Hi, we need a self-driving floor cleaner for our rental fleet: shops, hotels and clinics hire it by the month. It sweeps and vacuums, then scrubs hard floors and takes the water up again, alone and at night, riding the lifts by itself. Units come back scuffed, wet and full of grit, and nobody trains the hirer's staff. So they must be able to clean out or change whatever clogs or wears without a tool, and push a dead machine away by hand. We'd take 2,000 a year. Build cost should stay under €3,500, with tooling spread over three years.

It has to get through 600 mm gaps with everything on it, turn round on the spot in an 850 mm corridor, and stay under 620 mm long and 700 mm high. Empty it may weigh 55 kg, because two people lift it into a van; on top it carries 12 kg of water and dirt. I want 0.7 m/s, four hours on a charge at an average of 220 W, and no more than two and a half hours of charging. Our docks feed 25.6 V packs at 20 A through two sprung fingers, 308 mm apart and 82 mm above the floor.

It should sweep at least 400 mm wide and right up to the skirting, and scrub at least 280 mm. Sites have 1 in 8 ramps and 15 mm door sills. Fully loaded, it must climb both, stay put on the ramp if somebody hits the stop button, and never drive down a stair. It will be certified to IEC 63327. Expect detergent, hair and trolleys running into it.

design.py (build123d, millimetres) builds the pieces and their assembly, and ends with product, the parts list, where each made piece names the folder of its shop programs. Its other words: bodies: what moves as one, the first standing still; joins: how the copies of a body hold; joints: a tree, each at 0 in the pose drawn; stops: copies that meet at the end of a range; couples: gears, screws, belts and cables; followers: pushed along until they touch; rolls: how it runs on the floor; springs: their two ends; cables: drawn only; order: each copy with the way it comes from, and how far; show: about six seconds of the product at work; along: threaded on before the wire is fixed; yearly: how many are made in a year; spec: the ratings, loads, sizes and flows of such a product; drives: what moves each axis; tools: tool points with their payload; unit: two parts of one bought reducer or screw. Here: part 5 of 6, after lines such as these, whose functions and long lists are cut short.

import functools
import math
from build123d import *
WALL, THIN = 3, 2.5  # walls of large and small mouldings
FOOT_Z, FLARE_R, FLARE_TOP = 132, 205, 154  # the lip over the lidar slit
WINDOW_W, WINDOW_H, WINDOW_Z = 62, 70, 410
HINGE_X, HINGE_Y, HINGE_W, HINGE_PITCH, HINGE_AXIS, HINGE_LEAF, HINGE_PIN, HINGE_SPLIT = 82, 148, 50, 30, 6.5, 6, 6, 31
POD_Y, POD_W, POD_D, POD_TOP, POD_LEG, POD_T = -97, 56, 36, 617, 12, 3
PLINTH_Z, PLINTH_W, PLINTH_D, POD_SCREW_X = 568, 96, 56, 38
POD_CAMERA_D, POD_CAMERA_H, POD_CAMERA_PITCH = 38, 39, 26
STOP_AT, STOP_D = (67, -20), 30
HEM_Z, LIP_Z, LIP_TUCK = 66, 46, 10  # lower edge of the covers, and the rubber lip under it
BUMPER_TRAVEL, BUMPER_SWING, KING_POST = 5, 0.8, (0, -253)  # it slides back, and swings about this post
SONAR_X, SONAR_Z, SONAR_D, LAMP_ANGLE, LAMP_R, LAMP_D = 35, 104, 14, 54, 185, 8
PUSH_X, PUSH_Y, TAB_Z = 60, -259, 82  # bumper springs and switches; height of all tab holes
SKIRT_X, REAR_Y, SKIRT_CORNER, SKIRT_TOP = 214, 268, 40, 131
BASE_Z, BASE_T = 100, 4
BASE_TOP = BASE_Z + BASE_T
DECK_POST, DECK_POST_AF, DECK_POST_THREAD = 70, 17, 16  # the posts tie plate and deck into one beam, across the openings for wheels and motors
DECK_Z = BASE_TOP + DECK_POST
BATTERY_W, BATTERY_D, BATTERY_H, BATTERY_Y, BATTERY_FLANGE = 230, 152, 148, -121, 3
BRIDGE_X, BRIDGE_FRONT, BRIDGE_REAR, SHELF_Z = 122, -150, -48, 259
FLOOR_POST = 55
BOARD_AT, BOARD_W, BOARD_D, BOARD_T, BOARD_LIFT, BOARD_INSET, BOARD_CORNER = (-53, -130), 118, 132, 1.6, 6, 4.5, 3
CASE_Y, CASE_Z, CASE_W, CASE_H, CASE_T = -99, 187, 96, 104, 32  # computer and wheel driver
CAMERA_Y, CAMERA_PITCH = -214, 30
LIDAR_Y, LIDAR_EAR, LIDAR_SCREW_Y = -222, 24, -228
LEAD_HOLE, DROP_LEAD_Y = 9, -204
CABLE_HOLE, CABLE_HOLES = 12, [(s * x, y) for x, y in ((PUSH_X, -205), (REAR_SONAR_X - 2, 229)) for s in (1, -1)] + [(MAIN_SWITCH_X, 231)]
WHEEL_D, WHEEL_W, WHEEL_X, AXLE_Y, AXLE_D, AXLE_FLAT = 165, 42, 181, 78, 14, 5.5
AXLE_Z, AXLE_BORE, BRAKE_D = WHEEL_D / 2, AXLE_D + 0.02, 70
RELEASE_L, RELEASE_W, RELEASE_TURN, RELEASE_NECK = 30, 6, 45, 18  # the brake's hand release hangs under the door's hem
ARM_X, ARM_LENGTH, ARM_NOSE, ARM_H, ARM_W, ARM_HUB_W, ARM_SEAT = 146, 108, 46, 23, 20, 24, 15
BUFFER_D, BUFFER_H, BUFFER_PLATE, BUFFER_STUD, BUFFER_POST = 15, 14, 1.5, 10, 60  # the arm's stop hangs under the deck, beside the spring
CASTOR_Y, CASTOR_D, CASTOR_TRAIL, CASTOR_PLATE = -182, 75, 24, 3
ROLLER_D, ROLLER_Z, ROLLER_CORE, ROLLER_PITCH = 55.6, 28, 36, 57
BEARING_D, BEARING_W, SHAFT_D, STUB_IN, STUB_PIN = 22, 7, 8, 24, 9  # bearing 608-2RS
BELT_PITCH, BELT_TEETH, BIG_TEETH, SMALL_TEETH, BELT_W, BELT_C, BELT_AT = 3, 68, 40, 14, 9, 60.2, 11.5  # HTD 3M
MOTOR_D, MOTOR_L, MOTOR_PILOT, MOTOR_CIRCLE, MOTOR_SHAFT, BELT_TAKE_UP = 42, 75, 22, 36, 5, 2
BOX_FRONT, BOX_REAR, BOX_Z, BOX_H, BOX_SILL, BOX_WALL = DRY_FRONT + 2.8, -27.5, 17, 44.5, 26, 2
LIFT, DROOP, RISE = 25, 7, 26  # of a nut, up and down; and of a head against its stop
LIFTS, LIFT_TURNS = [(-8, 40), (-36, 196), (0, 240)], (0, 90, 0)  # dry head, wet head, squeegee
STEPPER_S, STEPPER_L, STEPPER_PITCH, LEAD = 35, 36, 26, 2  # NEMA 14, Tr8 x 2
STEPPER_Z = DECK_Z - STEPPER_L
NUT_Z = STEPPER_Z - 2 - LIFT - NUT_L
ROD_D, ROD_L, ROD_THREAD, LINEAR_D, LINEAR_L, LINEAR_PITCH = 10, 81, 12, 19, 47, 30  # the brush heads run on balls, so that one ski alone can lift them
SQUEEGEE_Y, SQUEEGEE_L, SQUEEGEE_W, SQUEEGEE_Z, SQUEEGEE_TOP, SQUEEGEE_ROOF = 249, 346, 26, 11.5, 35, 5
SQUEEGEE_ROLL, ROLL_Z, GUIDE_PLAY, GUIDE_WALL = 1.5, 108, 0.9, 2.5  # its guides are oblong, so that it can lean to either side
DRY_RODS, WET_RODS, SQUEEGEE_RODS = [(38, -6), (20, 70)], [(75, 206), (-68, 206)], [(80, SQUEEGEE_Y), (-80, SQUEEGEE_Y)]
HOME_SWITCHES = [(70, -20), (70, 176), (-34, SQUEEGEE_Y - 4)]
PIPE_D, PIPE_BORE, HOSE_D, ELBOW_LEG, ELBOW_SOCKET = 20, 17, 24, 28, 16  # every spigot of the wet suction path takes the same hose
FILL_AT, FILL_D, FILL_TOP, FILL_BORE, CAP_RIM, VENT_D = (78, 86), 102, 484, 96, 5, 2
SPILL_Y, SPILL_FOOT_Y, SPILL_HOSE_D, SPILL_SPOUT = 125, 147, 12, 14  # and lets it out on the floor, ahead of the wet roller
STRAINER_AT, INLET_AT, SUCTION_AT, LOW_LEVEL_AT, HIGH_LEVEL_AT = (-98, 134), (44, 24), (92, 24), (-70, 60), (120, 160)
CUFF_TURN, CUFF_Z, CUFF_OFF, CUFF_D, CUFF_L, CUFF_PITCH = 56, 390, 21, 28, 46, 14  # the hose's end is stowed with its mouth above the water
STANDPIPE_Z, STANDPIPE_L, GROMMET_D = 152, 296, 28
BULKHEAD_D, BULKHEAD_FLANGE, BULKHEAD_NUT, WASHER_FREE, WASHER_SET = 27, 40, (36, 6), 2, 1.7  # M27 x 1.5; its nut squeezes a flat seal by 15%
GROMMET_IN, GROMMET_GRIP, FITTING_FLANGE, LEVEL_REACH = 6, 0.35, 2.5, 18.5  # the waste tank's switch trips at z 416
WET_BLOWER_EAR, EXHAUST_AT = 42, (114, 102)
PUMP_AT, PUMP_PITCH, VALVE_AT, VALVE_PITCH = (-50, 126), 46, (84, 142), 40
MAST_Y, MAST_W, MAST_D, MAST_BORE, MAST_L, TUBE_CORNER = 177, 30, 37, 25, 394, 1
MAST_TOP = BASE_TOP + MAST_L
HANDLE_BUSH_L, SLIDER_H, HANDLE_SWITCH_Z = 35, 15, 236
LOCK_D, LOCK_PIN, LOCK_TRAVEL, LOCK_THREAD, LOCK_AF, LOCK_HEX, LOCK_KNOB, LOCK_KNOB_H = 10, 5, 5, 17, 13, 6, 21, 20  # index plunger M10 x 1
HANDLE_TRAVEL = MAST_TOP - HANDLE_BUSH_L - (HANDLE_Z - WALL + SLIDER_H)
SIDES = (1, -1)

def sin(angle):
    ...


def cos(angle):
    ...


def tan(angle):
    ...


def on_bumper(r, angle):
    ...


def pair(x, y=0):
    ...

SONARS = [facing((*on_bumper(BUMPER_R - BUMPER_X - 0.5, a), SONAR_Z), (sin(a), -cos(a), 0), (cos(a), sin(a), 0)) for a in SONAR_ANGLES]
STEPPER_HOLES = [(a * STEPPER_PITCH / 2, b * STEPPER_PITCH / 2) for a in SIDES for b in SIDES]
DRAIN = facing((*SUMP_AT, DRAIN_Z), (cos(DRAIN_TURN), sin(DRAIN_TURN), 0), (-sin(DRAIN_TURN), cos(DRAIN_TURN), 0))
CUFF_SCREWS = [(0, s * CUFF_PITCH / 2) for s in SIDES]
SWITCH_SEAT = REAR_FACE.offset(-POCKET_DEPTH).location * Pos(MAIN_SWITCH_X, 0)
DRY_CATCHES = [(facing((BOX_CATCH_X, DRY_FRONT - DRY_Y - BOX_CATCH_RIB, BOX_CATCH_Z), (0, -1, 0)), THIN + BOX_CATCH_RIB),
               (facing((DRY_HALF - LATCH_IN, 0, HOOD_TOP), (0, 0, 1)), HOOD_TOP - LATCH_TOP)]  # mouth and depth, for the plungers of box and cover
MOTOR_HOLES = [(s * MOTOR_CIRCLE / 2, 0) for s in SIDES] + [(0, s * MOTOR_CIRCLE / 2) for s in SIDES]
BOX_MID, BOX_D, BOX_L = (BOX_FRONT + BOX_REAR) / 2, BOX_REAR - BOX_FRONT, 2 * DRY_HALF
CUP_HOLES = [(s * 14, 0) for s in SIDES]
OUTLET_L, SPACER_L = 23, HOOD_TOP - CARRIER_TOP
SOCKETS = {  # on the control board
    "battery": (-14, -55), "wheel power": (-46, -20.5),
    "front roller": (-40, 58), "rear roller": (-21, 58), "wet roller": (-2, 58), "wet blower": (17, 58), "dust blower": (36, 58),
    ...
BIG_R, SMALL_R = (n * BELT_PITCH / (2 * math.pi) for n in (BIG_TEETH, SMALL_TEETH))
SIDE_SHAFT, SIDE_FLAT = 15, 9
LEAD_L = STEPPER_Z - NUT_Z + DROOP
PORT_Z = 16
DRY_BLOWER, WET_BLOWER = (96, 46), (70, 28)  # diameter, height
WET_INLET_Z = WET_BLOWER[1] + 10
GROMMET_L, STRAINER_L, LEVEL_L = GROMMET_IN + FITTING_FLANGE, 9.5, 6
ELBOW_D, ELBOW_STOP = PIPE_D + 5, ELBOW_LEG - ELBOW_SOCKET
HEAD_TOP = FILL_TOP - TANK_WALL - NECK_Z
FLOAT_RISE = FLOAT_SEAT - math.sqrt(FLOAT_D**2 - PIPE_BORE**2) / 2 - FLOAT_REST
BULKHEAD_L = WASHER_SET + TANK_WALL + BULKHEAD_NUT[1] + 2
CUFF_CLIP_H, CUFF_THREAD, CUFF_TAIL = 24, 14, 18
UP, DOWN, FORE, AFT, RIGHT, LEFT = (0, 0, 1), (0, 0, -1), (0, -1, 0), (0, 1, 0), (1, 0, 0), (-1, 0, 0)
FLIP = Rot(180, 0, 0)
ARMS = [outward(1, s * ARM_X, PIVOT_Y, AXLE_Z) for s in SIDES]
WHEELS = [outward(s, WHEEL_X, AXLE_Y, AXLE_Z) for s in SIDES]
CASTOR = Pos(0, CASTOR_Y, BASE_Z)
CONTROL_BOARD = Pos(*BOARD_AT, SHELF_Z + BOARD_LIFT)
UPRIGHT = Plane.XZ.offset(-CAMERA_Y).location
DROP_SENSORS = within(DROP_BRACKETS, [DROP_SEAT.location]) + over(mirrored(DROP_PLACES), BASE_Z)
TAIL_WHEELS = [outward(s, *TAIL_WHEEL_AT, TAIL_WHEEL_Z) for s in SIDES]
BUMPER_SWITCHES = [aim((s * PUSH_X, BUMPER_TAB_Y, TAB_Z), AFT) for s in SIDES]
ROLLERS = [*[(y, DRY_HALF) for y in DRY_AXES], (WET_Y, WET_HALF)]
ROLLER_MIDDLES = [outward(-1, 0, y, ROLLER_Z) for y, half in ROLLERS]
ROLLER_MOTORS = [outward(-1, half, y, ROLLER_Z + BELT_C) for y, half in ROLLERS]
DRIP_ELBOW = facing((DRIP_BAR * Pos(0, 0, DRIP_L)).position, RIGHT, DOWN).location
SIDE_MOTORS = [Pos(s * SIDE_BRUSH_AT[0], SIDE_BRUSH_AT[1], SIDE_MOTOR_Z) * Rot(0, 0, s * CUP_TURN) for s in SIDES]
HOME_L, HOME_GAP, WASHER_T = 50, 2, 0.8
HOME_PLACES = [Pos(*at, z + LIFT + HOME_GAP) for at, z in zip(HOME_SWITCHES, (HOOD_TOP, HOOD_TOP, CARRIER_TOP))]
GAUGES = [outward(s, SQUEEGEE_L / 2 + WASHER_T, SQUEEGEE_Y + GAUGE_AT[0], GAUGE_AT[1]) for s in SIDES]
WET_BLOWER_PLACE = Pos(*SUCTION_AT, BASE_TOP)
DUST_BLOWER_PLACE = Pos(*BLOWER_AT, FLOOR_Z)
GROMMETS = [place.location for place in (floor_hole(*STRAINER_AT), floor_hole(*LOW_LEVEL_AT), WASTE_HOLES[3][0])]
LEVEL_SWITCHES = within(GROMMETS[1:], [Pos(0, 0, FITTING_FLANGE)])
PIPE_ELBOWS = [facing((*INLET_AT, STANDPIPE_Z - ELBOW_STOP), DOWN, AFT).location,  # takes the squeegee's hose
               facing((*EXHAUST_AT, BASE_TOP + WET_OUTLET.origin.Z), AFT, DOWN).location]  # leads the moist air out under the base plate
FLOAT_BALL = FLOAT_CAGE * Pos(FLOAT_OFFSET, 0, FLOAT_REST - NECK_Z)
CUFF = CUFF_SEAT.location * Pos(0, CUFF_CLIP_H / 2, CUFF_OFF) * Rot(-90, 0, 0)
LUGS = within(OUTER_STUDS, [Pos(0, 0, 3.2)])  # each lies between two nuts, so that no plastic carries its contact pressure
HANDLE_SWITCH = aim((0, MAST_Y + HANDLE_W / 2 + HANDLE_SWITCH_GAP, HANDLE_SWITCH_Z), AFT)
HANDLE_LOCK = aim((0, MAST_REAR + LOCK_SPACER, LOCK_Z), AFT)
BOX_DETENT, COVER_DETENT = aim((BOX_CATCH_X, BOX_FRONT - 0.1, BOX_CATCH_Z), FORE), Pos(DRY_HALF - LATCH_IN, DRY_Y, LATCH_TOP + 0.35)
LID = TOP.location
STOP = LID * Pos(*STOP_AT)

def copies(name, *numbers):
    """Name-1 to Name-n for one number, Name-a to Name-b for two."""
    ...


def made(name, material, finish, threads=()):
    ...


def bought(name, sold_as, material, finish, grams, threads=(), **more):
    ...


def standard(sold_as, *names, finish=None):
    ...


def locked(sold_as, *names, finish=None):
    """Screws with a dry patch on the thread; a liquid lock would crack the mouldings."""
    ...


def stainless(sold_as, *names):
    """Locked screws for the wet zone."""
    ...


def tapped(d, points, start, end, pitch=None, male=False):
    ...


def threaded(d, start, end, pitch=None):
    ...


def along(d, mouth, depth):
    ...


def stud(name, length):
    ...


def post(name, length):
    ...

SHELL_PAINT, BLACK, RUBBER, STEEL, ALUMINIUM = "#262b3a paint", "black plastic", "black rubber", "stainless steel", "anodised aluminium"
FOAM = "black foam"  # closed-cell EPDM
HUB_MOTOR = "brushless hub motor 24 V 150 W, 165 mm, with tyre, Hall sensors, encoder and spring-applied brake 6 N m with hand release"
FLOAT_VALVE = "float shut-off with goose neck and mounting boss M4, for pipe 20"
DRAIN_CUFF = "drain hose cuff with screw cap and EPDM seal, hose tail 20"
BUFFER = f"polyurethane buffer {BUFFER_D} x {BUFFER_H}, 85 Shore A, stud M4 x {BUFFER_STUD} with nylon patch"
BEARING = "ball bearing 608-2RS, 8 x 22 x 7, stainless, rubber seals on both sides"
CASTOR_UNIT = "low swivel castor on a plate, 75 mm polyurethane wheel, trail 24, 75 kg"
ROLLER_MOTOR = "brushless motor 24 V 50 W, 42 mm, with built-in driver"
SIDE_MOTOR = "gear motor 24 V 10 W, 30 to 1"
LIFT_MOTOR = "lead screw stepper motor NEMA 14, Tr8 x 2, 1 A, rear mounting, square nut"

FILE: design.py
DUST_BLOWER, WET_BLOWER_UNIT = "brushless suction motor with blower, 24 V 90 W, built-in driver", "brushless wet suction motor with blower, 24 V 60 W, built-in driver"
BUMPER_SWITCH, DETENT = "plunger limit switch M8 x 1, trips at 1 of 6 mm travel", "spring-loaded ball plunger M6, 3.5 mm ball, 7 to 14 N"
COVER_PLUNGER, INDEX_PLUNGER = "spring-loaded ball plunger M6, 3.5 mm ball, stainless, heavy spring, 28 to 37 N", "index plunger M10x1, pin 5, travel 5, no rest position"
HINGE, STOP_BUTTON = "torque hinge 50 x 50, left, 2 N m, for M5", "emergency stop button 22 mm, low 30 mm head, latching, 2 NC"
SMALL_PENNY, RING_TERMINAL = "large or penny washer ISO7093 M3.5, 11 x 0.8, zinc steel", "crimp ring terminal M4, yellow, 4-6 mm2"

PIECES = {
    **made("Front shell", "PC-ABS", SHELL_PAINT),
    **made("Rear shell", "PC-ABS", SHELL_PAINT),
    **made("Shoulder", "PC-ABS", SHELL_PAINT),
    **made("Lid", "PC-ABS", BLACK),
    **made("Window", "PC", "black plastic"),
    **made("Light lens", "PC", "#c9ced6 plastic"),
    **made("Pod frame", "mild steel S235", "#8d9096 paint"),
    **made("Bumper", "PC-ABS", BLACK),
    **made("Bumper lip", "rubber EPDM", RUBBER),
    **made("Right door", "PC-ABS", BLACK),
    **made("Left door", "PC-ABS", BLACK),
    **made("Rear skirt", "PC-ABS", BLACK),
    **made("Charging contact", "brass C260", "nickel"),
    **made("Base plate", "mild steel S235", "black paint"),
    **made("Tank deck", "mild steel S235", "black paint"),
    **made("Battery bridge", "galvanised steel DX51D", "zinc steel"),
    **made("Chamber floor", "galvanised steel DX51D", "zinc steel"),
    **made("Mast bracket", "mild steel S235", "zinc steel"),
    **made("Arm fork", "aluminium 6061-T6", "aluminium"),
    **made("Swing arm", "aluminium A356", "aluminium"),
    **made("Axle cap", "steel C45", "zinc steel"),

    **made("Drop bracket", "stainless steel 304", STEEL),
    **made("Pivot pin", "stainless steel 303", STEEL),
    **made("Wheel spring", "spring steel", "zinc steel"),
    **made("Bumper spring", "stainless steel 304", STEEL),
    **made("Dry hood", "aluminium 6063-T6", ALUMINIUM, [along(6, *catch) for catch in DRY_CATCHES]),
    **made("Wet hood", "aluminium 6063-T6", ALUMINIUM),
    **made("Dry drive plate", "PA6-GF30", BLACK),
    **made("Dry end cover", "PA6-GF30", BLACK),
    **made("Wet drive plate", "PA6-GF30", BLACK),
    **made("Wet end cover", "PA6-GF30", BLACK),
    **made("Belt case", "PA6-GF30", BLACK),
    **made("Rear lip", "rubber EPDM", RUBBER),
    **made("End lip", "rubber EPDM", RUBBER),
    **made("Box flap", "rubber EPDM", RUBBER),
    **made("Drive stub", "stainless steel 303", STEEL),
    **made("Idle stub", "stainless steel 303", STEEL),
    **made("Drip bar", "stainless steel 304", STEEL),
    **made("Debris box", "ABS", "grey plastic"),
    **made("Side brush cup", "PA6-GF30", BLACK),
    **made("Hanger", "PA6-GF30", BLACK),
    **made("Head spring", "stainless steel 304", STEEL),
    **made("Squeegee guide", "acetal (POM)", BLACK),
    **made("Squeegee carrier", "aluminium 5052-H32", ALUMINIUM),
    **made("Squeegee body", "aluminium 6063-T6", ALUMINIUM),
    **made("Front blade", "rubber NR", "#8c2a22 rubber"),
    **made("Rear blade", "rubber NR", "#8c2a22 rubber"),
    **made("Blade strip", "stainless steel 304", STEEL),
    **made("Wing strip", "stainless steel 304", STEEL),
    **made("Squeegee plug", "rubber EPDM", RUBBER),
    **made("Squeegee outlet", "stainless steel 304", STEEL),
    **made("Rod spacer", "aluminium 6063-T6", "aluminium"),
    **made("Riser", "aluminium 6063-T6", "aluminium"),
    **made("Duct wiper", "rubber NBR", RUBBER),
    **made("Dust spigot", "aluminium 6063-T6", "aluminium"),
    **made("Dust duct", "aluminium 6063-T6", "aluminium"),
    **made("Dust chamber", "ABS", "dark grey plastic"),
    **made("Chamber gasket", "foam", FOAM),
    **made("Cover seal", "foam", FOAM),
    **made("Chamber cover", "ABS", "grey plastic"),
    **made("Clean tank", "HDPE", "#dfe6ea plastic"),
    **made("Waste tank", "HDPE", "#6b7078 plastic"),
    **made("Spill tray", "TPE", "dark grey plastic"),
    **made("Tank cap", "TPE", "blue plastic"),
    **made("Standpipe", "stainless steel 304", STEEL),
    **made("Tank clamp", "stainless steel 304", STEEL),
    **made("Handle mast", "aluminium 6063-T6", "aluminium"),
    **made("Handle tube", "aluminium 6063-T6", "black anodised aluminium"),
    **made("Handle bush", "acetal (POM)", BLACK),
    **made("Handle slider", "acetal (POM)", BLACK),
    **made("Handle grip", "PC-ABS", BLACK),
    **made("Control board", "FR4", "green"),
    **made("Light board", "FR4", "green"),

    **bought("Hub motor stator", HUB_MOTOR, "steel", "steel", 1650),
    **bought("Hub brake", HUB_MOTOR, "steel", "steel", 380),
    **bought("Brake lever", HUB_MOTOR, "steel", "blackened steel", 25),
    **bought("Hub motor rotor", HUB_MOTOR, "aluminium", "black paint", 900),
    **bought("Tyre", HUB_MOTOR, "rubber", "grey rubber", 420),
    **bought("Castor plate", CASTOR_UNIT, "mild steel", "zinc steel", 150),
    **bought("Castor fork", CASTOR_UNIT, "mild steel", "zinc steel", 150),
    **bought("Castor wheel", CASTOR_UNIT, "polyurethane", "grey plastic", 100),
    **bought("Tail wheel", "nylon roller 36 x 11.6, bore 8, with a non-marking rubber tyre, 7 thick, 70 Shore A", "PA6", RUBBER, 12),
    **bought("Tail wheel screw", "shoulder screw 8 x 12, M6, ISO 7379, A2", "stainless steel 304", STEEL, 12, threaded(6, -2.6, -11)),
    **bought("Gauge wheel", "polyurethane roller 25 x 9.6, bore 5", "polyurethane", "grey plastic", 5),
    **bought("Gauge screw", "shoulder screw 5 x 10, M4, A2, with thread lock", "stainless steel 304", STEEL, 4, threaded(4, -2, -8)),
    **bought("End cover screw", "knurled thumb screw M4 x 12, with collar, head 16 x 9.5, with thread lock, nylon patch", "stainless steel 303", STEEL, 8.7, threaded(4, 0, -12)),
    **bought("Blade nut", "flat knurled nut M4, 16 x 4", "stainless steel 303", STEEL, 5.2, tapped(4, [(0, 0)], 0, 4)),
    **bought("Spring spigot", "round standoff 13 x 12, M5", "mild steel", "zinc steel", 10.6, tapped(5, [(0, 0)], 0, 12)),
    **bought("Contact sleeve", "round spacer 7 x 4.2 x 2.5", "brass", "nickel", 0.5),
    **bought("Lug", RING_TERMINAL, "copper, tinned", "tin", 1.48),
    **bought("Lug sleeve", RING_TERMINAL, "pvc", "yellow plastic", 0.19),
    **bought("Arm stop post", f"female-female hexagon standoff M4 x {BUFFER_POST}, 8 across flats, steel", "mild steel", "zinc steel", 23.7,
             tapped(4, [(0, 0)], 0, 12) + tapped(4, [(0, 0)], BUFFER_POST, BUFFER_POST - 12)),
    **bought("Arm stop stud", BUFFER, "mild steel", "zinc steel", 3, threaded(4, 0, -BUFFER_STUD)),
    **bought("Arm stop", BUFFER, "polyurethane", RUBBER, 2.6),
    **bought("Pivot bush", "flanged polymer plain bush 10 x 12 x 10", "acetal", "grey plastic", 0.7),
    **bought("Linear bush", "linear ball bush 10 x 19 x 47 with centre flange, stainless, sealed at both ends", "stainless steel 420", STEEL, 75),
    **bought("Guide rod", "linear shaft 10 g6 x 81, stainless, hardened to 58 HRC and ground, one end tapped M5", "stainless steel 420", STEEL, 48, tapped(5, [(0, 0)], 0, ROD_THREAD)),
    **bought("Bearing inner ring", BEARING, "stainless steel 420", STEEL, 4),
    **bought("Bearing outer ring", BEARING, "stainless steel 420", STEEL, 8),
    **bought("Drive pin", "parallel pin ISO 2338 3 m6 x 20, A2", "stainless steel 304", STEEL, 1.1),
    **bought("Gauge washer", "plain washer ISO 7089 M4, A2", "stainless steel 304", STEEL, 0.3),
    **stud("Blade stud", 10),
    **bought("Wing stud", "self-clinching stud M4 x 8 for stainless sheet, hardened stainless", "stainless steel 420", STEEL, 0.8, threaded(4, 2, 8)),
    **stud("Squeegee stud", 20),
    **bought("Squeegee nut", "high knurled nut M4, 16 x 9.2", "stainless steel 303", STEEL, 7, tapped(4, [(0, 0)], 0, 9.2)),
    **bought("Roller motor", ROLLER_MOTOR, "steel", "black paint", 340, tapped(3, MOTOR_HOLES, 0, -6.5)),
    **bought("Roller motor rotor", ROLLER_MOTOR, "steel", "steel", 140),
    **bought("Roller pulley", "timing pulley HTD 3M, 40 teeth, 9 wide, bore 8", "aluminium", "aluminium", 27,
             [{"male": False, "d": 4, "pitch": 0.7, "from": [BIG_R - 2, 0, 0], "to": [SHAFT_D / 2, 0, 0]}]),
    **bought("Motor pulley", "timing pulley HTD 3M, 14 teeth, 9 wide, bore 5", "aluminium", "aluminium", 4,
             [{"male": False, "d": 3, "pitch": 0.5, "from": [SMALL_R - 1.5, 0, 0], "to": [MOTOR_SHAFT / 2, 0, 0]}]),
    **bought("Belt", "timing belt HTD 3M, 9 wide, endless, 204 long", "rubber", RUBBER, 5),
    **bought("Dry roller", "tufted roller brush 56 x 210, nylon", "PP", "dark grey plastic", 180),
    **bought("Wet roller", "tufted roller brush 56 x 330, nylon", "PP", "white plastic", 290),
    **bought("Side motor", SIDE_MOTOR, "steel", "zinc steel", 200, tapped(3, CUP_HOLES, 0, 6.5)),
    **bought("Side motor shaft", SIDE_MOTOR, "steel", "steel", 9, tapped(3, [(0, 0)], -SIDE_SHAFT, 7 - SIDE_SHAFT)),
    **bought("Side brush", "tufted side brush 200, nylon", "PP", BLACK, 45),
    **bought("Side brush screw", "flat knurled thumb screw M3 x 8, head 12 x 2.5, with thread lock, nylon patch", "stainless steel 303", STEEL, 2.5, threaded(3, 0, -8)),
    **bought("Lift motor", LIFT_MOTOR, "steel", "black paint", 150, tapped(3, STEPPER_HOLES, STEPPER_L, STEPPER_L - 7.5)),
    **bought("Lead screw", LIFT_MOTOR, "stainless steel", STEEL, 65, tapped(3, [(0, 0)], -LEAD_L, 8 - LEAD_L)),
    **bought("Lead nut", LIFT_MOTOR, "brass", "brass", 8),
    **bought("Dust blower", DUST_BLOWER, "PBT", BLACK, 420),
    **bought("Dust impeller", DUST_BLOWER, "PBT", BLACK, 110),
    **bought("Wet blower", WET_BLOWER_UNIT, "PBT", BLACK, 190),
    **bought("Wet impeller", WET_BLOWER_UNIT, "PBT", BLACK, 50),
    **bought("Water pump", "diaphragm pump 24 V 6 W", "PP", BLACK, 130),
    **bought("Water valve", "solenoid valve 24 V 3 W, normally closed", "acetal", "white plastic", 85),
    **bought("Drain elbow", "tank elbow M27 x 1.5 with hose tail 20", "PP", "grey plastic", 16, threaded(BULKHEAD_D, 0, BULKHEAD_L, 1.5)),
    **bought("Pipe bulkhead", "tank bulkhead M27 x 1.5 with push-fit collet and O-ring for pipe 20", "PP", "grey plastic", 14, threaded(BULKHEAD_D, 0, BULKHEAD_L, 1.5)),
    **bought("Bulkhead nut", "back nut M27 x 1.5, 36 across flats", "PP", "grey plastic", 3, tapped(BULKHEAD_D, [(0, 0)], 0, BULKHEAD_NUT[1], 1.5)),
    **bought("Bulkhead seal", "flat sealing washer 27 x 39 x 2, EPDM", "rubber EPDM", RUBBER, 1.5),
    **bought("Drain cuff", DRAIN_CUFF, "PP", BLACK, 18, threaded(CUFF_D, CUFF_L - CUFF_CLIP_H, CUFF_L - CUFF_CLIP_H - CUFF_THREAD - 3, 3)),
    **bought("Drain cap", DRAIN_CUFF, "PP", BLACK, 7, tapped(CUFF_D, [(0, 0)], 0, -CUFF_THREAD, 3)),
    **bought("Cuff clip", "pipe clip 28 with two inserts M3", "PA6", BLACK, 7, tapped(3, CUFF_SCREWS, 0, 6.2)),
    **bought("Inlet elbow", "push-fit elbow 20 with mounting boss M4", "PP", "grey plastic", 11, tapped(4, [(0, 0)], HEAD_TOP, ELBOW_D / 2)),
    **bought("Pipe elbow", "push-fit stem elbow 20", "PP", "grey plastic", 11),
    **bought("Level switch", "push-in float switch with reed contact, bulkhead 20", "PP", "white plastic", 7),
    **bought("Strainer", "push-in tank strainer, bulkhead 20, hose barb 5", "PP", "white plastic", 9),
    **bought("Float cage", FLOAT_VALVE, "PP", "white plastic", 25, tapped(4, [(0, 0)], HEAD_TOP, ELBOW_D / 2)),
    **bought("Float ball", FLOAT_VALVE, "PP", "white plastic", 3),
    **bought("Tank grommet", "rubber tank grommet 20 in 28", "rubber EPDM", RUBBER, 5),
    **bought("Cable grommet", "rubber grommet for a 12 mm hole, 12 x 8, 4 mm panel", "rubber", RUBBER, 1, flexible=True),
    **bought("Lead grommet", "rubber grommet for a 9 mm hole, 9 x 5, 4 mm panel", "rubber", RUBBER, 0.5, flexible=True),
    **bought("Drip elbow", "push-in elbow for tube 6", "PBT", BLACK, 3),
    **bought("Dust elbow", "vacuum elbow 35", "rubber", RUBBER, 22),
    **bought("Dust bag", "dust bag, 6 litres", "fabric", "white fabric", 45),
    **bought("Filter", "pleated HEPA filter cartridge 100 x 24", "felt", "white felt", 45),
    **bought("Battery", "lithium iron phosphate battery pack 25.6 V 40 Ah with protection board and thermistor", "ABS", BLACK, 9000),
    **bought("Computer", "navigation computer 24 V 25 W with Wi-Fi, cellular radio and elevator link", "aluminium", "black anodised aluminium", 720),
    **bought("Wheel driver", "dual brushless servo driver 24 V, 2 x 15 A, CAN", "aluminium", "black anodised aluminium", 430),
    **bought("Lidar", "2D lidar 5 V 1 W", "PC", BLACK, 50),
    **bought("Depth camera", "3D depth camera USB 5 V 3 W", "aluminium", "black anodised aluminium", 85, tapped(3, pair(CAMERA_PITCH / 2), 0, 7.5)),
    **bought("Pod camera", "colour camera USB 5 V 1 W", "ABS", BLACK, 45, tapped(3, pair(POD_CAMERA_PITCH / 2), 0, 6.5)),
    **bought("Screen", "7 inch touch screen 12 V 4 W, sealed front", "glass", "black glass", 290),
    **bought("Drop sensor", "infrared time-of-flight drop sensor 5 V, 200 Hz", "ABS", BLACK, 4),
    **bought("Sonar", "ultrasonic sensor 14 mm 5 V, push-in", "ABS", "#767b84 plastic", 5),
    **bought("Marker lamp", "signal lamp 8 mm, LED 24 V, push-in", "PC", "#35e07a plastic", 1),
    **bought("Home switch", "inductive proximity switch M8 x 1 x 50, 24 V, NPN, 3 mm on all metals", "brass", "nickel", 16, threaded(8, 0, HOME_L - 4, 1)),
    **bought("Handle switch", "inductive proximity switch M8 x 1 x 30, 24 V, NPN, 3 mm on all metals", "brass", "nickel", 10, threaded(8, 0, 26, 1)),
    **bought("Bumper switch", BUMPER_SWITCH, "brass", "nickel", 14, threaded(8, BASE_T, -11, 1)),
    **bought("Switch plunger", BUMPER_SWITCH, "stainless steel", STEEL, 1),
    **bought("Stop button", STOP_BUTTON, "PA6", BLACK, 30, threaded(22, 0, -14, 1.5)),
    **bought("Stop head", STOP_BUTTON, "PA6", "#d8232a plastic", 9),
    **bought("Stop button nut", "panel nut M22 x 1.5", "PA6", "grey plastic", 2, tapped(22, [(0, 0)], 0, 6, 1.5)),
    **bought("Fixed leaf", HINGE, "zinc", "black paint", 60.1),
    **bought("Moving leaf", HINGE, "zinc", "black paint", 49.2),
    **bought("Hinge pin", HINGE, "stainless steel 303", STEEL, 10.9),
    **bought("Detent", DETENT, "mild steel", "blackened steel", 2.4, threaded(6, 0, 14)),
    **bought("Detent ball", DETENT, "hardened steel", "steel", 0.2),
    **bought("Cover detent", COVER_PLUNGER, "stainless steel 303", STEEL, 2.4, threaded(6, 0, 14)),
    **bought("Cover detent ball", COVER_PLUNGER, "stainless steel 420", STEEL, 0.2),
    **bought("Handle lock", INDEX_PLUNGER, "mild steel", "zinc steel", 10, threaded(LOCK_D, -1, -LOCK_THREAD, 1)),
    **bought("Lock pin", INDEX_PLUNGER, "hardened steel", BLACK, 10),
    **bought("Lock spacer", "round spacer 14 x 10.2 x 9", "aluminium", "aluminium", 1.8),
    **bought("Tube insert", "threaded insert M6 for square tube 20 x 1.5", "PA6", BLACK, 7, tapped(6, [(0, 0)], 0, -16)),
    **bought("Guide washer", SMALL_PENNY, "mild steel", "zinc steel", 0.5),
    **bought("Stop washer", SMALL_PENNY, "mild steel", "zinc steel", 0.5),
    **bought("End post washer", "large or penny washer M4, 16 x 1.2, zinc steel", "mild steel", "zinc steel", 1.8),
    **bought("Deck post", f"female-female hexagon standoff M6 / M5 x {DECK_POST}, {DECK_POST_AF} across flats, steel", "mild steel", "zinc steel", 131,
             tapped(6, [(0, 0)], 0, DECK_POST_THREAD) + tapped(5, [(0, 0)], DECK_POST, DECK_POST - DECK_POST_THREAD)),
    **post("Floor post", FLOOR_POST),
    **post("Shell post", FOOT_Z - BASE_TOP),

    **standard("ORING 9.5x1.5", "Stub ring"),
    **standard("DIN6799 8", "Pivot clip"),
    **standard("FOOT 16x6", "Arm rest"),
    **standard("SWITCH rocker", "Main switch"),
    **standard("STANDOFF M3x8", "Board standoff"),
    **standard("STANDOFF M3x16", "Light standoff"),
    **standard("INSERT M4x6", "Hanger insert"),
    **standard("CLINCH M4", "Clinch nut"),
    **standard("STUD M4x18", "Contact stud"),
    **standard("STUD M6x16", "Castor stud"),
    **standard("ISO4032 M4", "Lug seat nut"),
    **standard("ISO10511 M4", "Contact nut"),
    **standard("ISO7040 M5", "Hinge nut"),
    **standard("ISO7040 M6", "Castor nut", "Tail wheel nut"),
    **standard("ISO4035 M6", "Detent nut"),
    **standard("ISO4035 M8x1", "Switch nut"),
    **standard("ISO7089 M4", "Chamber washer", "Contact washer"),
    **standard("ISO10642 M5x16", "Hinge screw", finish="blackened steel"),
    **standard("TAPPING 3.5x9.5", "Screen screw"),
    **standard("TAPPING 3.5x13", "Guide screw", "Shoulder screw"),
    **standard("TAPPING 3.5x13 A2", "Guard screw", finish=STEEL),
    **stainless("ISO4026 M3x2.5", "Motor set screw"),
    **stainless("ISO4026 M4x12", "Pulley set screw"),
    **stainless("ISO10642 M4x10", "Dome screw"),
    **stainless("ISO10642 M4x12", "Hanger screw"),
    **stainless("ISO10642 M4x35", "Riser screw"),
    **stainless("ISO10642 M5x12", "Head rod screw"),
    **stainless("ISO10642 M5x40", "Squeegee rod screw"),
    **stainless("ISO7380 M3x8", "Roller motor screw", "Cuff clip screw"),
    **stainless("ISO7380 M4x12", "End plate screw"),
    **locked("ISO10642 M3x10", "Lift motor screw"),
    **locked("ISO10642 M4x12", "Arm stop screw"),
    **locked("ISO10642 M5x12", "Deck screw", "Spigot screw"),
    **locked("ISO10642 M6x20", "Axle cap screw"),
    **locked("ISO4762 M4x10", "Battery screw", "Fork screw"),
    **locked("ISO4762 M6x16", "Deck post screw"),
    **locked("ISO7380 M3x6", "Board screw", "Light screw", "Drop bracket screw", "Stop washer screw", "Pod screw"),
    **locked("ISO7380 M3x8", "Lidar screw", "Drop sensor screw", "Side motor screw", "Depth camera screw"),
    **locked("ISO7380 M4x8", "Case screw", "Clamp screw", "Cup screw", "Bush screw", "Floor screw", "Dust blower screw", "Wet blower screw", "Pump screw", "Bracket foot screw", "Shell screw"),
    **locked("ISO7380 M4x8", "Door screw", "Skirt screw", finish="blackened steel"),
    **locked("ISO7380 M4x10", "Chamber screw"),
    **locked("ISO7380 M4x16", "Bracket leg screw"),
    **locked("ISO7380 M6x12", "Handle screw", finish="blackened steel"),
}

SIDE_NAMES = {1: "right", 2: "left"}
LIFT_NAMES = {1: "dry", 2: "wet", 3: "squeegee"}
HEAD_NAMES = {1: "dry head", 2: "wet head", 3: "squeegee"}
ROLLER_NAMES = {1: "front roller", 2: "rear roller", 3: "wet roller"}
ROLLER_COPIES = {1: "Dry roller-1", 2: "Dry roller-2", 3: "Wet roller-1"}
ROLLER_HEADS = {1: "dry head", 2: "dry head", 3: "wet head"}


def of(k, *names):
    return [f"{name}-{k}" for name in names]


def two(k, *names):
    return [copy for name in names for copy in copies(name, 2 * k - 1, 2 * k)]


def roller_drive(k):
    return [*of(k, "Roller motor", "Belt", "Belt case", "Guard screw", "Bearing outer ring"), f"Bearing outer ring-{k + 3}", *copies("Roller motor screw", 4 * k - 3, 4 * k)]


def head(k):
    return [f"Hanger-{k}", *two(k, "Hanger insert", "Hanger screw", "Guide rod", "Head rod screw"), *copies("End plate screw", 3 * k - 2, 3 * k)]


BODIES = {
    "chassis": ["Base plate-1"],
    **{f"{side} arm": of(k, "Swing arm", "Hub motor stator", "Hub brake", "Axle cap") + two(k, "Pivot bush", "Axle cap screw") for k, side in SIDE_NAMES.items()},
    **{f"{side} wheel": of(k, "Hub motor rotor", "Tyre") for k, side in SIDE_NAMES.items()},
    **{f"{side} brake release": of(k, "Brake lever") for k, side in SIDE_NAMES.items()},
    "castor fork": ["Castor fork-1"],
    "castor wheel": ["Castor wheel-1"],
    **{f"{side} tail wheel": of(k, "Tail wheel") for k, side in SIDE_NAMES.items()},
    "dry head": [*of(1, "Dry hood", "Dry drive plate", "Dry end cover", "Rear lip", "Dust spigot", "Detent", "Cover detent", "Cover detent ball"), *two(1, "End lip", "Detent nut"),
                 *head(1), *roller_drive(1), *roller_drive(2)],
    "wet head": [*of(1, "Wet hood", "Wet drive plate", "Wet end cover", "End cover screw", "Drip bar", "Drip elbow"), *head(2), *roller_drive(3)],
    **{name: [ROLLER_COPIES[k], *of(k, "Drive stub", "Idle stub", "Drive pin", "Stub ring", "Roller pulley", "Pulley set screw", "Bearing inner ring"), f"Bearing inner ring-{k + 3}"]
       for k, name in ROLLER_NAMES.items()},
    **{f"{name} rotor": of(k, "Roller motor rotor", "Motor pulley", "Motor set screw") for k, name in ROLLER_NAMES.items()},
    "debris box": ["Debris box-1", "Box flap-1"],
    "squeegee": [*of(1, "Squeegee body", "Squeegee carrier", "Front blade", "Rear blade", "Wing strip", "Blade strip", "Squeegee outlet", "Riser"), "Hanger-3", *two(3, "Hanger insert", "Guide rod"),
                 *copies("Blade stud", 8), *copies("Blade nut", 10),
                 *two(1, "Wing stud", "Squeegee stud", "Squeegee nut", "Squeegee plug", "Rod spacer", "Squeegee rod screw", "Riser screw", "Gauge washer", "Gauge screw")],
    **{f"{side} gauge wheel": of(k, "Gauge wheel") for k, side in SIDE_NAMES.items()},
    **{f"{name} nut": of(k, "Lead nut") for k, name in LIFT_NAMES.items()},
    **{f"{name} lead screw": of(k, "Lead screw", "Stop washer", "Stop washer screw") for k, name in LIFT_NAMES.items()},
    "float": ["Float ball-1"],
    **{f"{side} side brush": of(k, "Side motor shaft", "Side brush", "Side brush screw") for k, side in SIDE_NAMES.items()},
    "dust impeller": ["Dust impeller-1"],
    "wet impeller": ["Wet impeller-1"],
    "bumper": ["Bumper-1", "Bumper lip-1", *copies("Sonar", 4), *copies("Marker lamp", 2), *copies("Guide washer", 3), *copies("End post washer", 2), *copies("Guide screw", 5)],
    **{f"{side} plunger": of(k, "Switch plunger") for k, side in SIDE_NAMES.items()},
    "lid": [*of(1, "Lid", "Screen", "Stop button", "Stop button nut", "Pod frame", "Pod camera"), *copies("Moving leaf", 2), *copies("Hinge screw", 4), *copies("Hinge nut", 4),
            *copies("Screen screw", 4), *copies("Pod screw", 4)],
    "stop head": ["Stop head-1"],
    "handle": [*of(1, "Handle tube", "Handle slider", "Handle grip"), *copies("Tube insert", 2), *copies("Handle screw", 2)],
    "handle lock": ["Lock pin-1"],
    "box detent": ["Detent ball-1"],
}


def joined(how, names, *others):
    """Each of the names to the one other, or to its own among the others."""
    return [[name, other, how] for name, other in zip(names, others if len(others) > 1 else others * len(names))]


CUPS = ["Dry drive plate-1", "Dry drive plate-1", "Wet drive plate-1", "Dry end cover-1", "Dry end cover-1", "Wet end cover-1"]
JOINS = [
    *joined("glue", copies("Arm rest", 2), "Base plate-1"),
    *joined("press", copies("Pivot bush", 4), "Swing arm-1", "Swing arm-1", "Swing arm-2", "Swing arm-2"),
    # Self-clinching parts are drawn without the groove that the sheet flows into
    *joined("press", copies("Castor stud", 4), "Base plate-1"),
    *joined("press", copies("Blade stud", 8) + copies("Squeegee stud", 2), "Squeegee body-1"),
    *joined("press", copies("Wing stud", 2), "Wing strip-1"),
    *joined("press", copies("Board standoff", 4) + copies("Clinch nut", 11), "Battery bridge-1"),
    *joined("press", copies("Light standoff", 2) + copies("Clinch nut", 12, 23), "Chamber floor-1"),
    *joined("press", copies("Contact stud", 4), *copies("Charging contact", 2) * 2),
    *[[insert, f"Hanger-{k}", "press"] for k in LIFT_NAMES for insert in two(k, "Hanger insert")],
    *joined("press", copies("Bearing outer ring", 6), *CUPS),
    *joined("press", copies("Bearing inner ring", 6), *copies("Drive stub", 3), *copies("Idle stub", 3)),
    *joined("press", copies("Drive pin", 3), *copies("Drive stub", 3)),
    *joined("press", copies("Stub ring", 3), *copies("Idle stub", 3)),
    *joined("press", copies("Stub ring", 3), *ROLLER_COPIES.values()),
    ["Dry end cover-1", "Cover detent ball-1", "snap"],
    ["Rear lip-1", "Dry hood-1", "press"],
    *joined("glue", [*copies("End lip", 2), "Box flap-1"], "Dry drive plate-1", "Dry end cover-1", "Debris box-1"),
    ["Drip bar-1", "Wet drive plate-1", "glue"],
    ["Drip elbow-1", "Drip bar-1", "press"],  # its collet and O-ring grip the tube
    ["Dust spigot-1", "Dry hood-1", "glue"],
    ["Squeegee outlet-1", "Squeegee carrier-1", "glue"],
    *joined("glue", copies("Squeegee plug", 2), "Squeegee body-1"),
    ["Duct wiper-1", "Base plate-1", "glue"],
    ["Dust duct-1", "Tank deck-1", "glue"],
    ["Dust elbow-1", "Dust duct-1", "press"],
    ["Dust elbow-1", "Dust chamber-1", "press"],
    ["Filter-1", "Dust blower-1", "press"],
    ["Dust bag-1", "Dust elbow-1", "press"],
    ["Cover seal-1", "Chamber cover-1", "glue"],
    ["Cover seal-1", "Dust chamber-1", "press"],
    *joined("snap", ["Spill tray-1"] * 2, "Waste tank-1", "Clean tank-1"),
    *joined("press", copies("Tank cap", 2), "Spill tray-1"),
    *joined("snap", copies("Tank grommet", 3), "Clean tank-1", "Clean tank-1", "Waste tank-1"),
    *joined("press", ["Strainer-1", *copies("Level switch", 2)], *copies("Tank grommet", 3)),
    *joined("press", copies("Standpipe", 2), *copies("Pipe bulkhead", 2)),
    ["Drain cuff-1", "Cuff clip-1", "clamp"],
    # The collets and O-rings of the push-fit sockets aren't drawn
    *joined("press", [*copies("Pipe elbow", 2), "Inlet elbow-1", "Float cage-1"], "Standpipe-1", "Wet blower-1", "Standpipe-1", "Standpipe-2"),
    *joined("snap", copies("Cable grommet", 5) + copies("Lead grommet", 2), "Base plate-1"),
    *joined("press", copies("Tube insert", 2), "Handle tube-1"),  # they are driven in and hold by barbed ribs, which aren't drawn
    ["Bumper lip-1", "Bumper-1", "glue"],
    *joined("snap", copies("Sonar", 4) + copies("Marker lamp", 2), "Bumper-1"),
    *joined("snap", copies("Sonar", 5, 6), "Rear skirt-1"),
    *joined("glue", ["Window-1", "Light lens-1"], "Front shell-1"),
    ["Main switch-1", "Rear skirt-1", "press"],  # it snaps in by two sprung ribs, which aren't drawn
]


def xyz(vector):
    return [round(v, 4) for v in vector]


def joint(name, kind, on, place, axis=None, moves=None, **more):
    """Along or about the z of its place, if no axis is given."""
    return {"name": name, "type": kind, "on": on, "moves": moves or name, "at": xyz(place.position), "axis": xyz(axis or Plane(place).z_dir), **more}


BUMP, LID_OPEN, STOP_TRAVEL = 4, -90, 5
JOINTS = [
    *[joint(f"{side} arm", "hinge", "chassis", ARMS[k - 1], range=[0, BUMP]) for k, side in SIDE_NAMES.items()],
    *[joint(f"{side} wheel", "hinge", f"{side} arm", WHEELS[k - 1], RIGHT) for k, side in SIDE_NAMES.items()],
    *[joint(f"{side} brake release", "hinge", f"{side} arm", WHEELS[k - 1], range=[0, RELEASE_TURN], holds_by=of(k, "Hub brake", "Brake lever")) for k, side in SIDE_NAMES.items()],
    joint("castor swivel", "hinge", "chassis", CASTOR, moves="castor fork"),
    joint("castor wheel", "hinge", "castor fork", Pos(0, CASTOR_Y + CASTOR_TRAIL, CASTOR_D / 2), RIGHT),
    *[joint(f"{side} tail wheel", "hinge", "chassis", TAIL_WHEELS[k - 1]) for k, side in SIDE_NAMES.items()],
    *[joint(f"{name} lift", "slide", "chassis", Pos(*LIFTS[k - 1], NUT_Z), moves=f"{name} nut", range=[-DROOP, LIFT]) for k, name in LIFT_NAMES.items()],
    *[joint(f"{name} lead screw", "hinge", "chassis", Pos(*LIFTS[k - 1], STEPPER_Z)) for k, name in LIFT_NAMES.items()],
    joint("dry head", "slide", "chassis", Pos(*DRY_RODS[0], BASE_TOP), range=[-DROOP, RISE]),
    joint("wet head", "slide", "chassis", Pos(*WET_RODS[0], BASE_TOP), range=[-DROOP, RISE]),
    joint("squeegee", "turn-slide", "chassis", Pos(0, SQUEEGEE_Y, ROLL_Z), about=list(AFT), range={"slide": [-DROOP, RISE], "turn": [-SQUEEGEE_ROLL, SQUEEGEE_ROLL]}),
    *[joint(f"{side} gauge wheel", "hinge", "squeegee", GAUGES[k - 1]) for k, side in SIDE_NAMES.items()],
    *[joint(name, "hinge", ROLLER_HEADS[k], ROLLER_MIDDLES[k - 1]) for k, name in ROLLER_NAMES.items()],
    *[joint(f"{name} rotor", "hinge", ROLLER_HEADS[k], ROLLER_MOTORS[k - 1]) for k, name in ROLLER_NAMES.items()],
    *[joint(f"{side} side brush", "hinge", "chassis", SIDE_MOTORS[k - 1]) for k, side in SIDE_NAMES.items()],
    joint("dust impeller", "hinge", "chassis", DUST_BLOWER_PLACE),
    joint("wet impeller", "hinge", "chassis", WET_BLOWER_PLACE),
    joint("float", "slide", "chassis", FLOAT_BALL, range=[0, round(FLOAT_RISE, 1)], holds_by="load"),
    joint("bumper", "turn-slide", "chassis", Pos(*KING_POST, BASE_TOP), AFT, about=list(UP), range={"slide": [0, BUMPER_TRAVEL], "turn": [-BUMPER_SWING, BUMPER_SWING]}, after={"bumper.slide": 2}),
    *[joint(f"{side} plunger", "slide", "chassis", BUMPER_SWITCHES[k - 1], range=[0, 6]) for k, side in SIDE_NAMES.items()],
    joint("lid", "hinge", "chassis", LID * Pos(0, HINGE_Y, HINGE_AXIS), RIGHT, range=[LID_OPEN, 0], holds_by=["Fixed leaf-1", "Moving leaf-1"]),  # it can go on to the handle's grip
    joint("stop head", "slide", "lid", STOP * FLIP, range=[0, STOP_TRAVEL], holds_by=["Stop button-1", "Stop head-1"]),  # it latches when pressed, and a twist frees it
    joint("handle", "slide", "chassis", Pos(0, MAST_Y, MAST_TOP), range=[0, HANDLE_TRAVEL], holds_by=["Lock pin-1", "Handle tube-1"], after={"handle lock": LOCK_TRAVEL}),
    joint("debris box", "slide", "dry head", Pos(0, BOX_MID, BOX_Z), RIGHT, range=[0, BOX_L + 10], comes_out=True, holds_by=["Detent ball-1", "Debris box-1"]),
    joint("handle lock", "slide", "chassis", HANDLE_LOCK, range=[0, LOCK_TRAVEL]),
    joint("box detent", "slide", "dry head", BOX_DETENT, range=[0, 1]),
]


def stop(name, at, *between):
    return {"joint": name, "at": at, "between": list(between)}


STOPS = [
    *[stop(f"{side} arm", at, f"Swing arm-{k}", f"{pad}-{k}") for k, side in SIDE_NAMES.items() for at, pad in ((BUMP, "Arm stop"), (0, "Arm rest"))],
    *[stop(f"{name} lift", at, f"Lead nut-{k}", f"{end}-{k}") for k, name in LIFT_NAMES.items() for at, end in ((-DROOP, "Stop washer"), (LIFT, "Lift motor"))],
    *[stop(f"{side} brake release", at, *of(k, "Brake lever", "Hub brake")) for k, side in SIDE_NAMES.items() for at in (0, RELEASE_TURN)],
    stop("float", 0, "Float ball-1", "Float cage-1"),
    stop("float", round(FLOAT_RISE, 1), "Float ball-1", "Float cage-1"),
    *[stop("bumper.slide", at, "Bumper-1", "Base plate-1") for at in (0, BUMPER_TRAVEL)],
    stop("lid", 0, "Lid-1", "Shoulder-1"),
    stop("stop head", STOP_TRAVEL, "Stop head-1", "Stop button-1"),
    stop("handle", 0, "Handle slider-1", "Bracket leg screw-4"),
    stop("handle", HANDLE_TRAVEL, "Handle slider-1", "Handle bush-1"),
    stop("debris box", 0, "Debris box-1", "Dry hood-1"),
]


def drive(name, by, rated, peak, speed, brake=False):
    return {"joint": name, "by": by, "rated": rated, "peak": peak, "speed": speed, "brake": brake}


WHEEL_SPEED = round(math.degrees(800 / AXLE_Z))  # 0.8 m/s, and 0.2 in reverse; the controller speeds up at 0.5 m/s2 at most
DRIVES = [
    *[drive(f"{side} wheel", of(k, "Hub motor stator", "Hub motor rotor"), 6, 15, WHEEL_SPEED, True) for k, side in SIDE_NAMES.items()],
    *[drive(name, of(k, "Roller motor", "Roller motor rotor"), 0.4, 1, 6000) for k, name in ROLLER_NAMES.items()],
    *[drive(f"{side} side brush", of(k, "Side motor", "Side motor shaft"), 0.3, 0.9, 900) for k, side in SIDE_NAMES.items()],
    *[drive(f"{name} lift", of(k, "Lift motor", "Lead screw"), 120, 150, 10) for k, name in LIFT_NAMES.items()],
    drive("dust impeller", ["Dust blower-1", "Dust impeller-1"], 0.03, 0.06, 120000),
    drive("wet impeller", ["Wet blower-1", "Wet impeller-1"], 0.015, 0.03, 150000),
]

# Cables and hoses
# Each is listed by its corners; a body's name stands before the corners that it carries.
# Plugs, ring terminals and ties aren't drawn, and hoses end at the tips of their barbs, over which they are pushed and clipped

BEND, TWIN_W = 3.2, 3.6  # radius, in diameters; width of a pair of leads
LEAD_FINISH, POWER_FINISH, DATA_FINISH, HOSE_FINISH = "black rubber", "red rubber", "grey rubber", "#b9d2de plastic"


def cable(d, finish, *way):
    body, corners = "chassis", []
    for item in way:
        if isinstance(item, str):
            body = item
        else:
            corners.append((body, Vector(item)))
    through = []
    for k, (body, at) in enumerate(corners):
        before = (at - corners[k - 1][1]).normalized() if k and corners[k - 1][0] == body else None
        after = (corners[k + 1][1] - at).normalized() if k + 1 < len(corners) and corners[k + 1][0] == body else None
        if before is None or after is None:  # an end, or one side of the free length between two bodies
            points = [(at, after if before is None else before)]
        elif before.get_angle(after) < 20:
            points = [(at, (before + after).normalized())]
        else:
            reach = BEND * d * tan(before.get_angle(after) / 2)
            points = [(at - before * reach, before), (at + after * reach, after)]
        for point, heading in points:
            if through and (point - Vector(through[-1][1])).length < d / 2:
                if k < len(corners) - 1:
                    continue
                del through[max(len(through) - 1, 1):]
            through.append([body, [round(v, 2) for v in point], xyz(heading)])
    return {"d": d, "finish": finish, "through": through}


def twin(*way):
    """The two leads of a switch, side by side."""
    rows, side, last = [], Vector(RIGHT), Vector(UP)
    for body, at, heading in cable(TWIN_W, LEAD_FINISH, *way)["through"]:
        ahead = Vector(heading)
        side, last = side - (last + ahead) * side.dot(ahead) / (1 + last.dot(ahead)), ahead
        rows.append((body, Vector(at), side * TWIN_W / 4, heading))
    return [{"d": TWIN_W / 2, "finish": finish, "through": [[body, xyz(at + off * s), heading] for body, at, off, heading in rows]} for s, finish in zip(SIDES, (POWER_FINISH, LEAD_FINISH))]


def spot(place, x=0, y=0, z=0):
    return (place * Pos(x, y, z)).position


def plug(name):
    return spot(CONTROL_BOARD, *SOCKETS[name], BOARD_T)


def port(k, y, z):
    """On the rim of the computer (0) or the wheel driver (1)."""
    return ((1 - 2 * k) * (BRIDGE_X + 12.7), CASE_Y + y, CASE_Z + z)


def lift_port(k, side):
    return Vector(*LIFTS[k], DECK_Z - 10) + Vector(side) * STEPPER_S / 2


def roller_lead(k):
    """It crosses to its head at half the lift's height."""
    y, half = ROLLERS[k]
    x, top = 18 - half, ROLLER_Z + BELT_C + MOTOR_D / 2
    return (x + 56, y, top + 19 + LIFT / 2), ROLLER_HEADS[k + 1], (x + 13, y, top + 19), (x, y, top + 19), (x, y, top)


def hub_lead(k):
    """Phases, Hall sensors, encoder, brake and its switch in one sheath, which leaves the hollow axle forward and upward, away from the spring."""
    x, z, r = SIDES[k] * (ARM_X - ARM_W / 2 - 3), 146, AXLE_D / 2
    return (x, -14, z), (x, -12, z), f"{SIDE_NAMES[k + 1]} arm", (x, AXLE_Y - 38, AXLE_Z + 38), (x, AXLE_Y - r * cos(45), AXLE_Z + r * sin(45))


def switch_lead(k):
    """Down through its grommet to the back of a bumper switch."""
    x, y = CABLE_HOLES[k]
    return (x, y, BASE_TOP + 4), (x, y, TAB_Z), spot(BUMPER_SWITCHES[k], z=BASE_T + 14)


def sonar_lead(k):
    """Down through its grommet to a rear sonar."""
    x, y = CABLE_HOLES[2 + k]
    return (x, y, BASE_TOP + 4), (x, y, TAB_Z), (x, REAR_Y - 13, TAB_Z)


def drop_lead(k):
    """Down through the base plate to the back of a front drop sensor."""
    back = DROP_SENSORS[k].position
    return (back.X, DROP_LEAD_Y, BASE_TOP + 2), (back.X, DROP_LEAD_Y, BASE_Z - 3), spot(DROP_SENSORS[k], z=6), back


def side_drop_lead(k):
    """It comes from inside the shell."""
    back = DROP_SENSORS[2 + k].position
    return back + (-SIDES[k] * 8, 0, 18), back + (0, 0, 10), back

def lid_loop(x, y):
    """It runs along the hinge, so that it only bends a little when the lid opens."""
    return spot(LID, -70, y, LID_RUN), "lid", spot(LID, x - 14, y, LID_RUN), spot(LID, x, y, LID_RUN)


def in_bumper(side, r, *places):
    return [(*on_bumper(r, side * angle), z) for angle, z in places]


LID_RUN = -26
PUMP_PORT_X, PUMP_PORT_Z, CHARGE_Y = PUMP_AT[0] - 27, BASE_TOP + 28, BATTERY_Y + BATTERY_D / 2 + 4
SONAR_LINK = [(angle, 107) for angle in (6.1, 18, 30, 42, 52.2)]  # angle, height
LAMP_LINK = [(5.2, 110.6), (18, 113), (30, 115), (42, 115), (52.8, 115)]

# Supply rails
# - Battery, 25.6 V, 40 Ah, through an XT60 plug to three branches on the control board, each with its own fuse.
# - The two rear contacts charge it at 20 A through its own socket, which its protection board keeps dead until it senses the dock.
# - Logic rail, fused at 3 A, through the main switch: computer, lights, proximity switches, 5 V (3 A) and 3.3 V (0.8 A).
# - Wheel rail, fused at 20 A, through a 30 A relay and an XT60 plug: 2.5 A cruising, and the driver limits it to 15 A.
# - Cleaning rail, fused at 20 A, through a second 30 A relay: 14 A at full load. Each roller motor and blower has a 5 A fuse and a 10 A plug;
#   pump, valve, side brushes and lifts share a 3 A fuse. Each side brush also has a 0.5 A resettable fuse, which a jam (1.2 A) trips; the controller sees that, and switches it off.
# - The stop button opens both relays' coils, the precharge and the wheel driver's enable line. The controller measures both rails: it closes a relay
#   only on a precharged rail, and doesn't start while a rail stays live with its relay off.
# - The wheel driver feeds the hub motors' brakes, which close by their springs when it is disabled or dead. A lever on each hub frees them without power,
#   and its switch, on an input of the wheel driver, keeps the wheels off meanwhile. The lifts' lead screws lock themselves.
# Drivers and inputs
# - Hub motors with their Hall sensors, encoders and brakes: the wheel driver, on the wheel rail and CAN.
# - Roller motors and blowers: built-in drivers on the cleaning rail, with a speed line and a tacho line each.
# - Lift motors: three A4988 drivers. Side brushes, pump, valve, light board and lamps: low-side switches. The pump stops in turns.
# - Home, handle, level and bumper switches, drop sensors, sonars and the stop button's second contact: inputs of the controller.
# - Lidar, both cameras and the screen: ports of the computer, which also powers them. The lid's three leads unplug under the open lid.
CABLES = [
    cable(6, HOSE_FINISH, spot(GROMMETS[0], z=FITTING_FLANGE + STRAINER_L), (*STRAINER_AT, PUMP_PORT_Z), (PUMP_PORT_X, PUMP_AT[1] + 8, PUMP_PORT_Z)),  # strainer to pump
    cable(6, HOSE_FINISH, (PUMP_PORT_X, PUMP_AT[1] - 8, PUMP_PORT_Z), (-102, 118, 132), (-102, 142, 108), (-84, 160, 108), (-38, 160, 108), (-14, 136, 108), (22, 136, 108),
          (42, 142, 120), (VALVE_AT[0] - 25, VALVE_AT[1], BASE_TOP + PORT_Z)),  # pump to valve
    cable(6, HOSE_FINISH, (VALVE_AT[0] + 25, VALVE_AT[1], BASE_TOP + PORT_Z), (VALVE_AT[0] + 27, VALVE_AT[1], BASE_TOP + PORT_Z), "wet head", spot(DRIP_ELBOW, -36, 0, 3.5),
          spot(DRIP_ELBOW, -16, 0, 3.5)),  # valve to drip bar
    cable(HOSE_D, LEAD_FINISH, *[spot(PIPE_ELBOWS[0], ELBOW_LEG + k) for k in (0, 114)], "squeegee", *[(INLET_AT[0], SQUEEGEE_Y, SQUEEGEE_TOP + OUTLET_L + k) for k in (1, 0)]),  # suction hose, which stretches
    cable(HOSE_D, LEAD_FINISH, (*SUCTION_AT, STANDPIPE_Z), (*SUCTION_AT, BASE_TOP + WET_INLET_Z)),  # waste tank to blower
    cable(HOSE_D, LEAD_FINISH, spot(PIPE_ELBOWS[1], ELBOW_LEG), (*EXHAUST_AT, HEM_Z - 16)),  # exhaust
    cable(HOSE_D, LEAD_FINISH, *[spot(DRAIN.location, z=ELBOW_LEG + k) for k in (0, 88)], *[spot(CUFF, z=-CUFF_CLIP_H - CUFF_TAIL - k) for k in (16, 0)]),  # drain hose
    cable(SPILL_HOSE_D, HOSE_FINISH, (0, SPILL_Y, FILL_TOP - SPILL_SPOUT), (0, SPILL_Y, 420), (0, SPILL_FOOT_Y, 380), (0, SPILL_FOOT_Y, BASE_Z - 20)),  # spill tray to floor
    cable(5, LEAD_FINISH, port(1, CASE_W / 2, -47), *hub_lead(1)),  # left hub motor
    cable(7, POWER_FINISH, plug("battery"), (-67, -185, 306), (-21, -231, 306), (-21, -231, 266), (-43, -231, 244), (-70, -205, 244),
          (-70, BATTERY_Y - BATTERY_D / 2 - 8, BASE_TOP + BATTERY_H - 40)),  # battery
    cable(6, POWER_FINISH, plug("wheel power"), (-99, -150, 290), (-99, -136, 304), (-115, -120, 304), (-135, -119, 284), port(1, -20, CASE_H / 2)),  # wheel power
    cable(5, LEAD_FINISH, port(1, CASE_W / 2, -33), (-135, -1, 154), (1, -1, 154), (17, -1, 170), (55, -39, 170), (79, -39, 146), (133, -39, 146), *hub_lead(0)),  # right hub motor
    cable(3, DATA_FINISH, plug("wheel signals"), (-106, -137, 284), (-134, -109, 284), (-135, -89, 264), port(1, 10, CASE_H / 2)),  # wheel signals
    cable(4, POWER_FINISH, (-64, CHARGE_Y, BASE_TOP + 50), (-64, -7, 154), (-16, -7, 154), (-16, -7, 110), (96, 105, 110), (96, 123, 110), (164, 191, 110), (164, 203, 122),
          (176, 215, 122), (176, 245, 122), (163, 259, 122), spot(LUGS[0], 21.8, 0, 2.8)),  # charging, plus
    cable(4, LEAD_FINISH, (-76, CHARGE_Y, BASE_TOP + 50), (-76, -9, 154), (-76, 5, 168), (-110, 39, 168), (-110, 208, 168), (-156, 225, 122), (-176, 225, 122), (-176, 245, 122),
          (-163, 259, 122), spot(LUGS[1], 21.8, 0, 2.8)),  # charging, minus
    cable(4, LEAD_FINISH, plug("dust blower"), (-17, -72, 297), (11, -72, 298), spot(DUST_BLOWER_PLACE, -34, 34, -16)),  # dust blower
    cable(4, LEAD_FINISH, plug("wet blower"), (-36, -72, 293), (-36, -34, 293), (-36, -34, 171), (-36, 4, 171), (72, 4, 171), (72, 24, 151),
          spot(WET_BLOWER_PLACE, -18, -10, WET_BLOWER[1])),  # wet blower
    cable(4, LEAD_FINISH, plug("wet roller"), (-55, -72, 293), (-55, -42, 293), (-55, -42, 199), (-41, -42, 185), (-41, -28, 171), (-41, 164, 171), (-71, 194, 171),
          (-71, 194, 140), *roller_lead(2)),  # wet roller
    cable(4, LEAD_FINISH, plug("rear roller"), (-74, -72, 299), (-28, -26, 299), (-28, -26, 165), (-28, -2, 141), (14, -2, 141), (14, 63, 140), *roller_lead(1)),  # rear roller
    cable(4, LEAD_FINISH, plug("front roller"), (-93, -72, 301), (-21, -72, 301), (-21, -8, 301), (1, 14, 301), (1, 14, 169), (1, 6, 161), (1, 6, 140), *roller_lead(0)),  # front roller
    cable(4, POWER_FINISH, plug("computer"), (-106, -122, 291), (8, -122, 291), (8, -150, 263), (112, -150, 263), (135, -129, 263), port(0, -30, CASE_H / 2)),  # computer
    cable(4, LEAD_FINISH, plug("bumper"), (-24, -190, 289), (-56, -158, 289), (-108, -158, 289), *[(*on_bumper(154, 6 - LAMP_ANGLE), z) for z in (289, 142, 140)], "bumper",
          spot(SONARS[3].location, 0, 4, -19), spot(SONARS[3].location, 0, 4, -13)),  # bumper
    cable(4, DATA_FINISH, port(0, 30, CASE_H / 2), (135, -69, 263), (23, -69, 263), (23, -13, 263), (23, -13, 465), (-13, 23, 465), (-13, 138, 465), (-43, 168, 465),
          (-99, 168, 465), (-99, 168, 503), (-99, 125, 503), *lid_loop(42, 129), spot(LID, 42, 80, LID_RUN), spot(LID, 42, 80, -WALL - 9)),  # screen
    cable(3, DATA_FINISH, port(0, 16, CASE_H / 2), (135, -83, 263), (27, -83, 263), (27, -17, 329), (27, -17, 471), (-13, 23, 471), (-13, 138, 471), (-38, 163, 471),
          (-93, 163, 471), (-93, 163, 503), (-93, 131, 503), *lid_loop(50, 135), spot(LID, 50, -45, LID_RUN), (0, POD_Y, PLINTH_Z - 37), (0, POD_Y, PLINTH_Z)),  # pod camera
    cable(3, LEAD_FINISH, plug("stop button"), (-106, -95, 302), (-98, -95, 310), (-34, -31, 310), (-34, -31, 476), (-14, -11, 476), (-14, 139, 476), (-33, 158, 476),
          (-87, 158, 476), (-87, 158, 502), (-87, 136, 502), *lid_loop(STOP_AT[0], 140), spot(STOP, 0, 42, LID_RUN), spot(STOP, 0, 24, -40), spot(STOP, 0, 7.5, -40)),  # stop button
    cable(3.5, DATA_FINISH, port(0, -CASE_W / 2, 30), (135, -179, 217), (135, -179, 311), (113, -179, 311), (73, -219, 311), (73, -220, 396), spot(UPRIGHT, 26, WINDOW_Z - 14, 6)),  # depth camera
    cable(3, DATA_FINISH, port(0, -CASE_W / 2, -35), (135, -183, 152), (107, -211, 152), (69, -212, 114), (19, LIDAR_Y + 10, BASE_TOP + 10)),  # lidar
    *twin(plug("main switch"), (-106, -108, 289), (-126, -88, 289), (-126, -48, 249), (-126, -48, 147), (-126, 160, 147), (*CABLE_HOLES[4], 147), (*CABLE_HOLES[4], BASE_TOP + 4),
          (*CABLE_HOLES[4], TAB_Z), spot(SWITCH_SEAT, z=-17.1)),  # main switch
    cable(3, LEAD_FINISH, plug("dry lift"), (-88, -87, 308), (-28, -87, 308), (-28, -21, 308), (-28, -21, 164), (-8, -1, 164), lift_port(0, FORE)),  # dry lift
    cable(3, LEAD_FINISH, plug("wet lift"), (-65, -87, 286), (-65, -73, 286), (-25, -33, 286), (-25, -33, 176), (-36, -33, 164), lift_port(1, FORE)),  # wet lift
    cable(3, LEAD_FINISH, plug("squeegee lift"), (-42, -87, 288), (-28, -73, 288), (-28, -37, 252), (-28, -37, 178), (-42, -37, 164), (-42, 165, 164), (-58, 181, 164),
          (-58, 240, 164), lift_port(2, LEFT)),  # squeegee lift
    cable(3, DATA_FINISH, plug("dry home"), (0, -79, 284), (28, -51, 284), (28, -21, 254), (28, -21, 158), (*HOME_SWITCHES[0], 158), spot(HOME_PLACES[0], z=HOME_L)),  # dry home
    cable(3, DATA_FINISH, plug("wet home"), (0, -89, 288), (0, -75, 288), (38, -37, 288), (38, -37, 164), (66, -9, 164), (66, 150, 164), (*HOME_SWITCHES[1], 164), spot(HOME_PLACES[1], z=HOME_L)),  # wet home
    cable(3, DATA_FINISH, plug("squeegee home"), (0, -99, 284), (-12, -87, 284), (-12, -37, 284), (-32, -37, 264), (-32, -37, 180), (-48, -37, 164), (-48, 165, 164),
          (-18, 165, 134), (-18, 229, 134), (-34, 245, 134), spot(HOME_PLACES[2], z=HOME_L)),  # squeegee home
    cable(3, DATA_FINISH, plug("handle switch"), (0, -109, 310), (0, -53, 310), (22, -31, 310), (22, -31, 476), (22, 5, 476), (13, 14, 476), (13, 144, 476), (22, 153, 476),
          (22, 201, 434), (0, 201, 412), (0, 201, 256), (0, 235, 256), (0, 235, HANDLE_SWITCH_Z), spot(HANDLE_SWITCH, z=30)),  # handle switch
    *twin(plug("clean level"), (0, -118, 287), (-22, -96, 287), (-22, -10, 287), (-8, 4, 287), (-8, 4, 187), (-8, 18, 173), (-28, 18, 153), (-70, 60, 153),
          spot(LEVEL_SWITCHES[0], z=LEVEL_L)),  # clean level
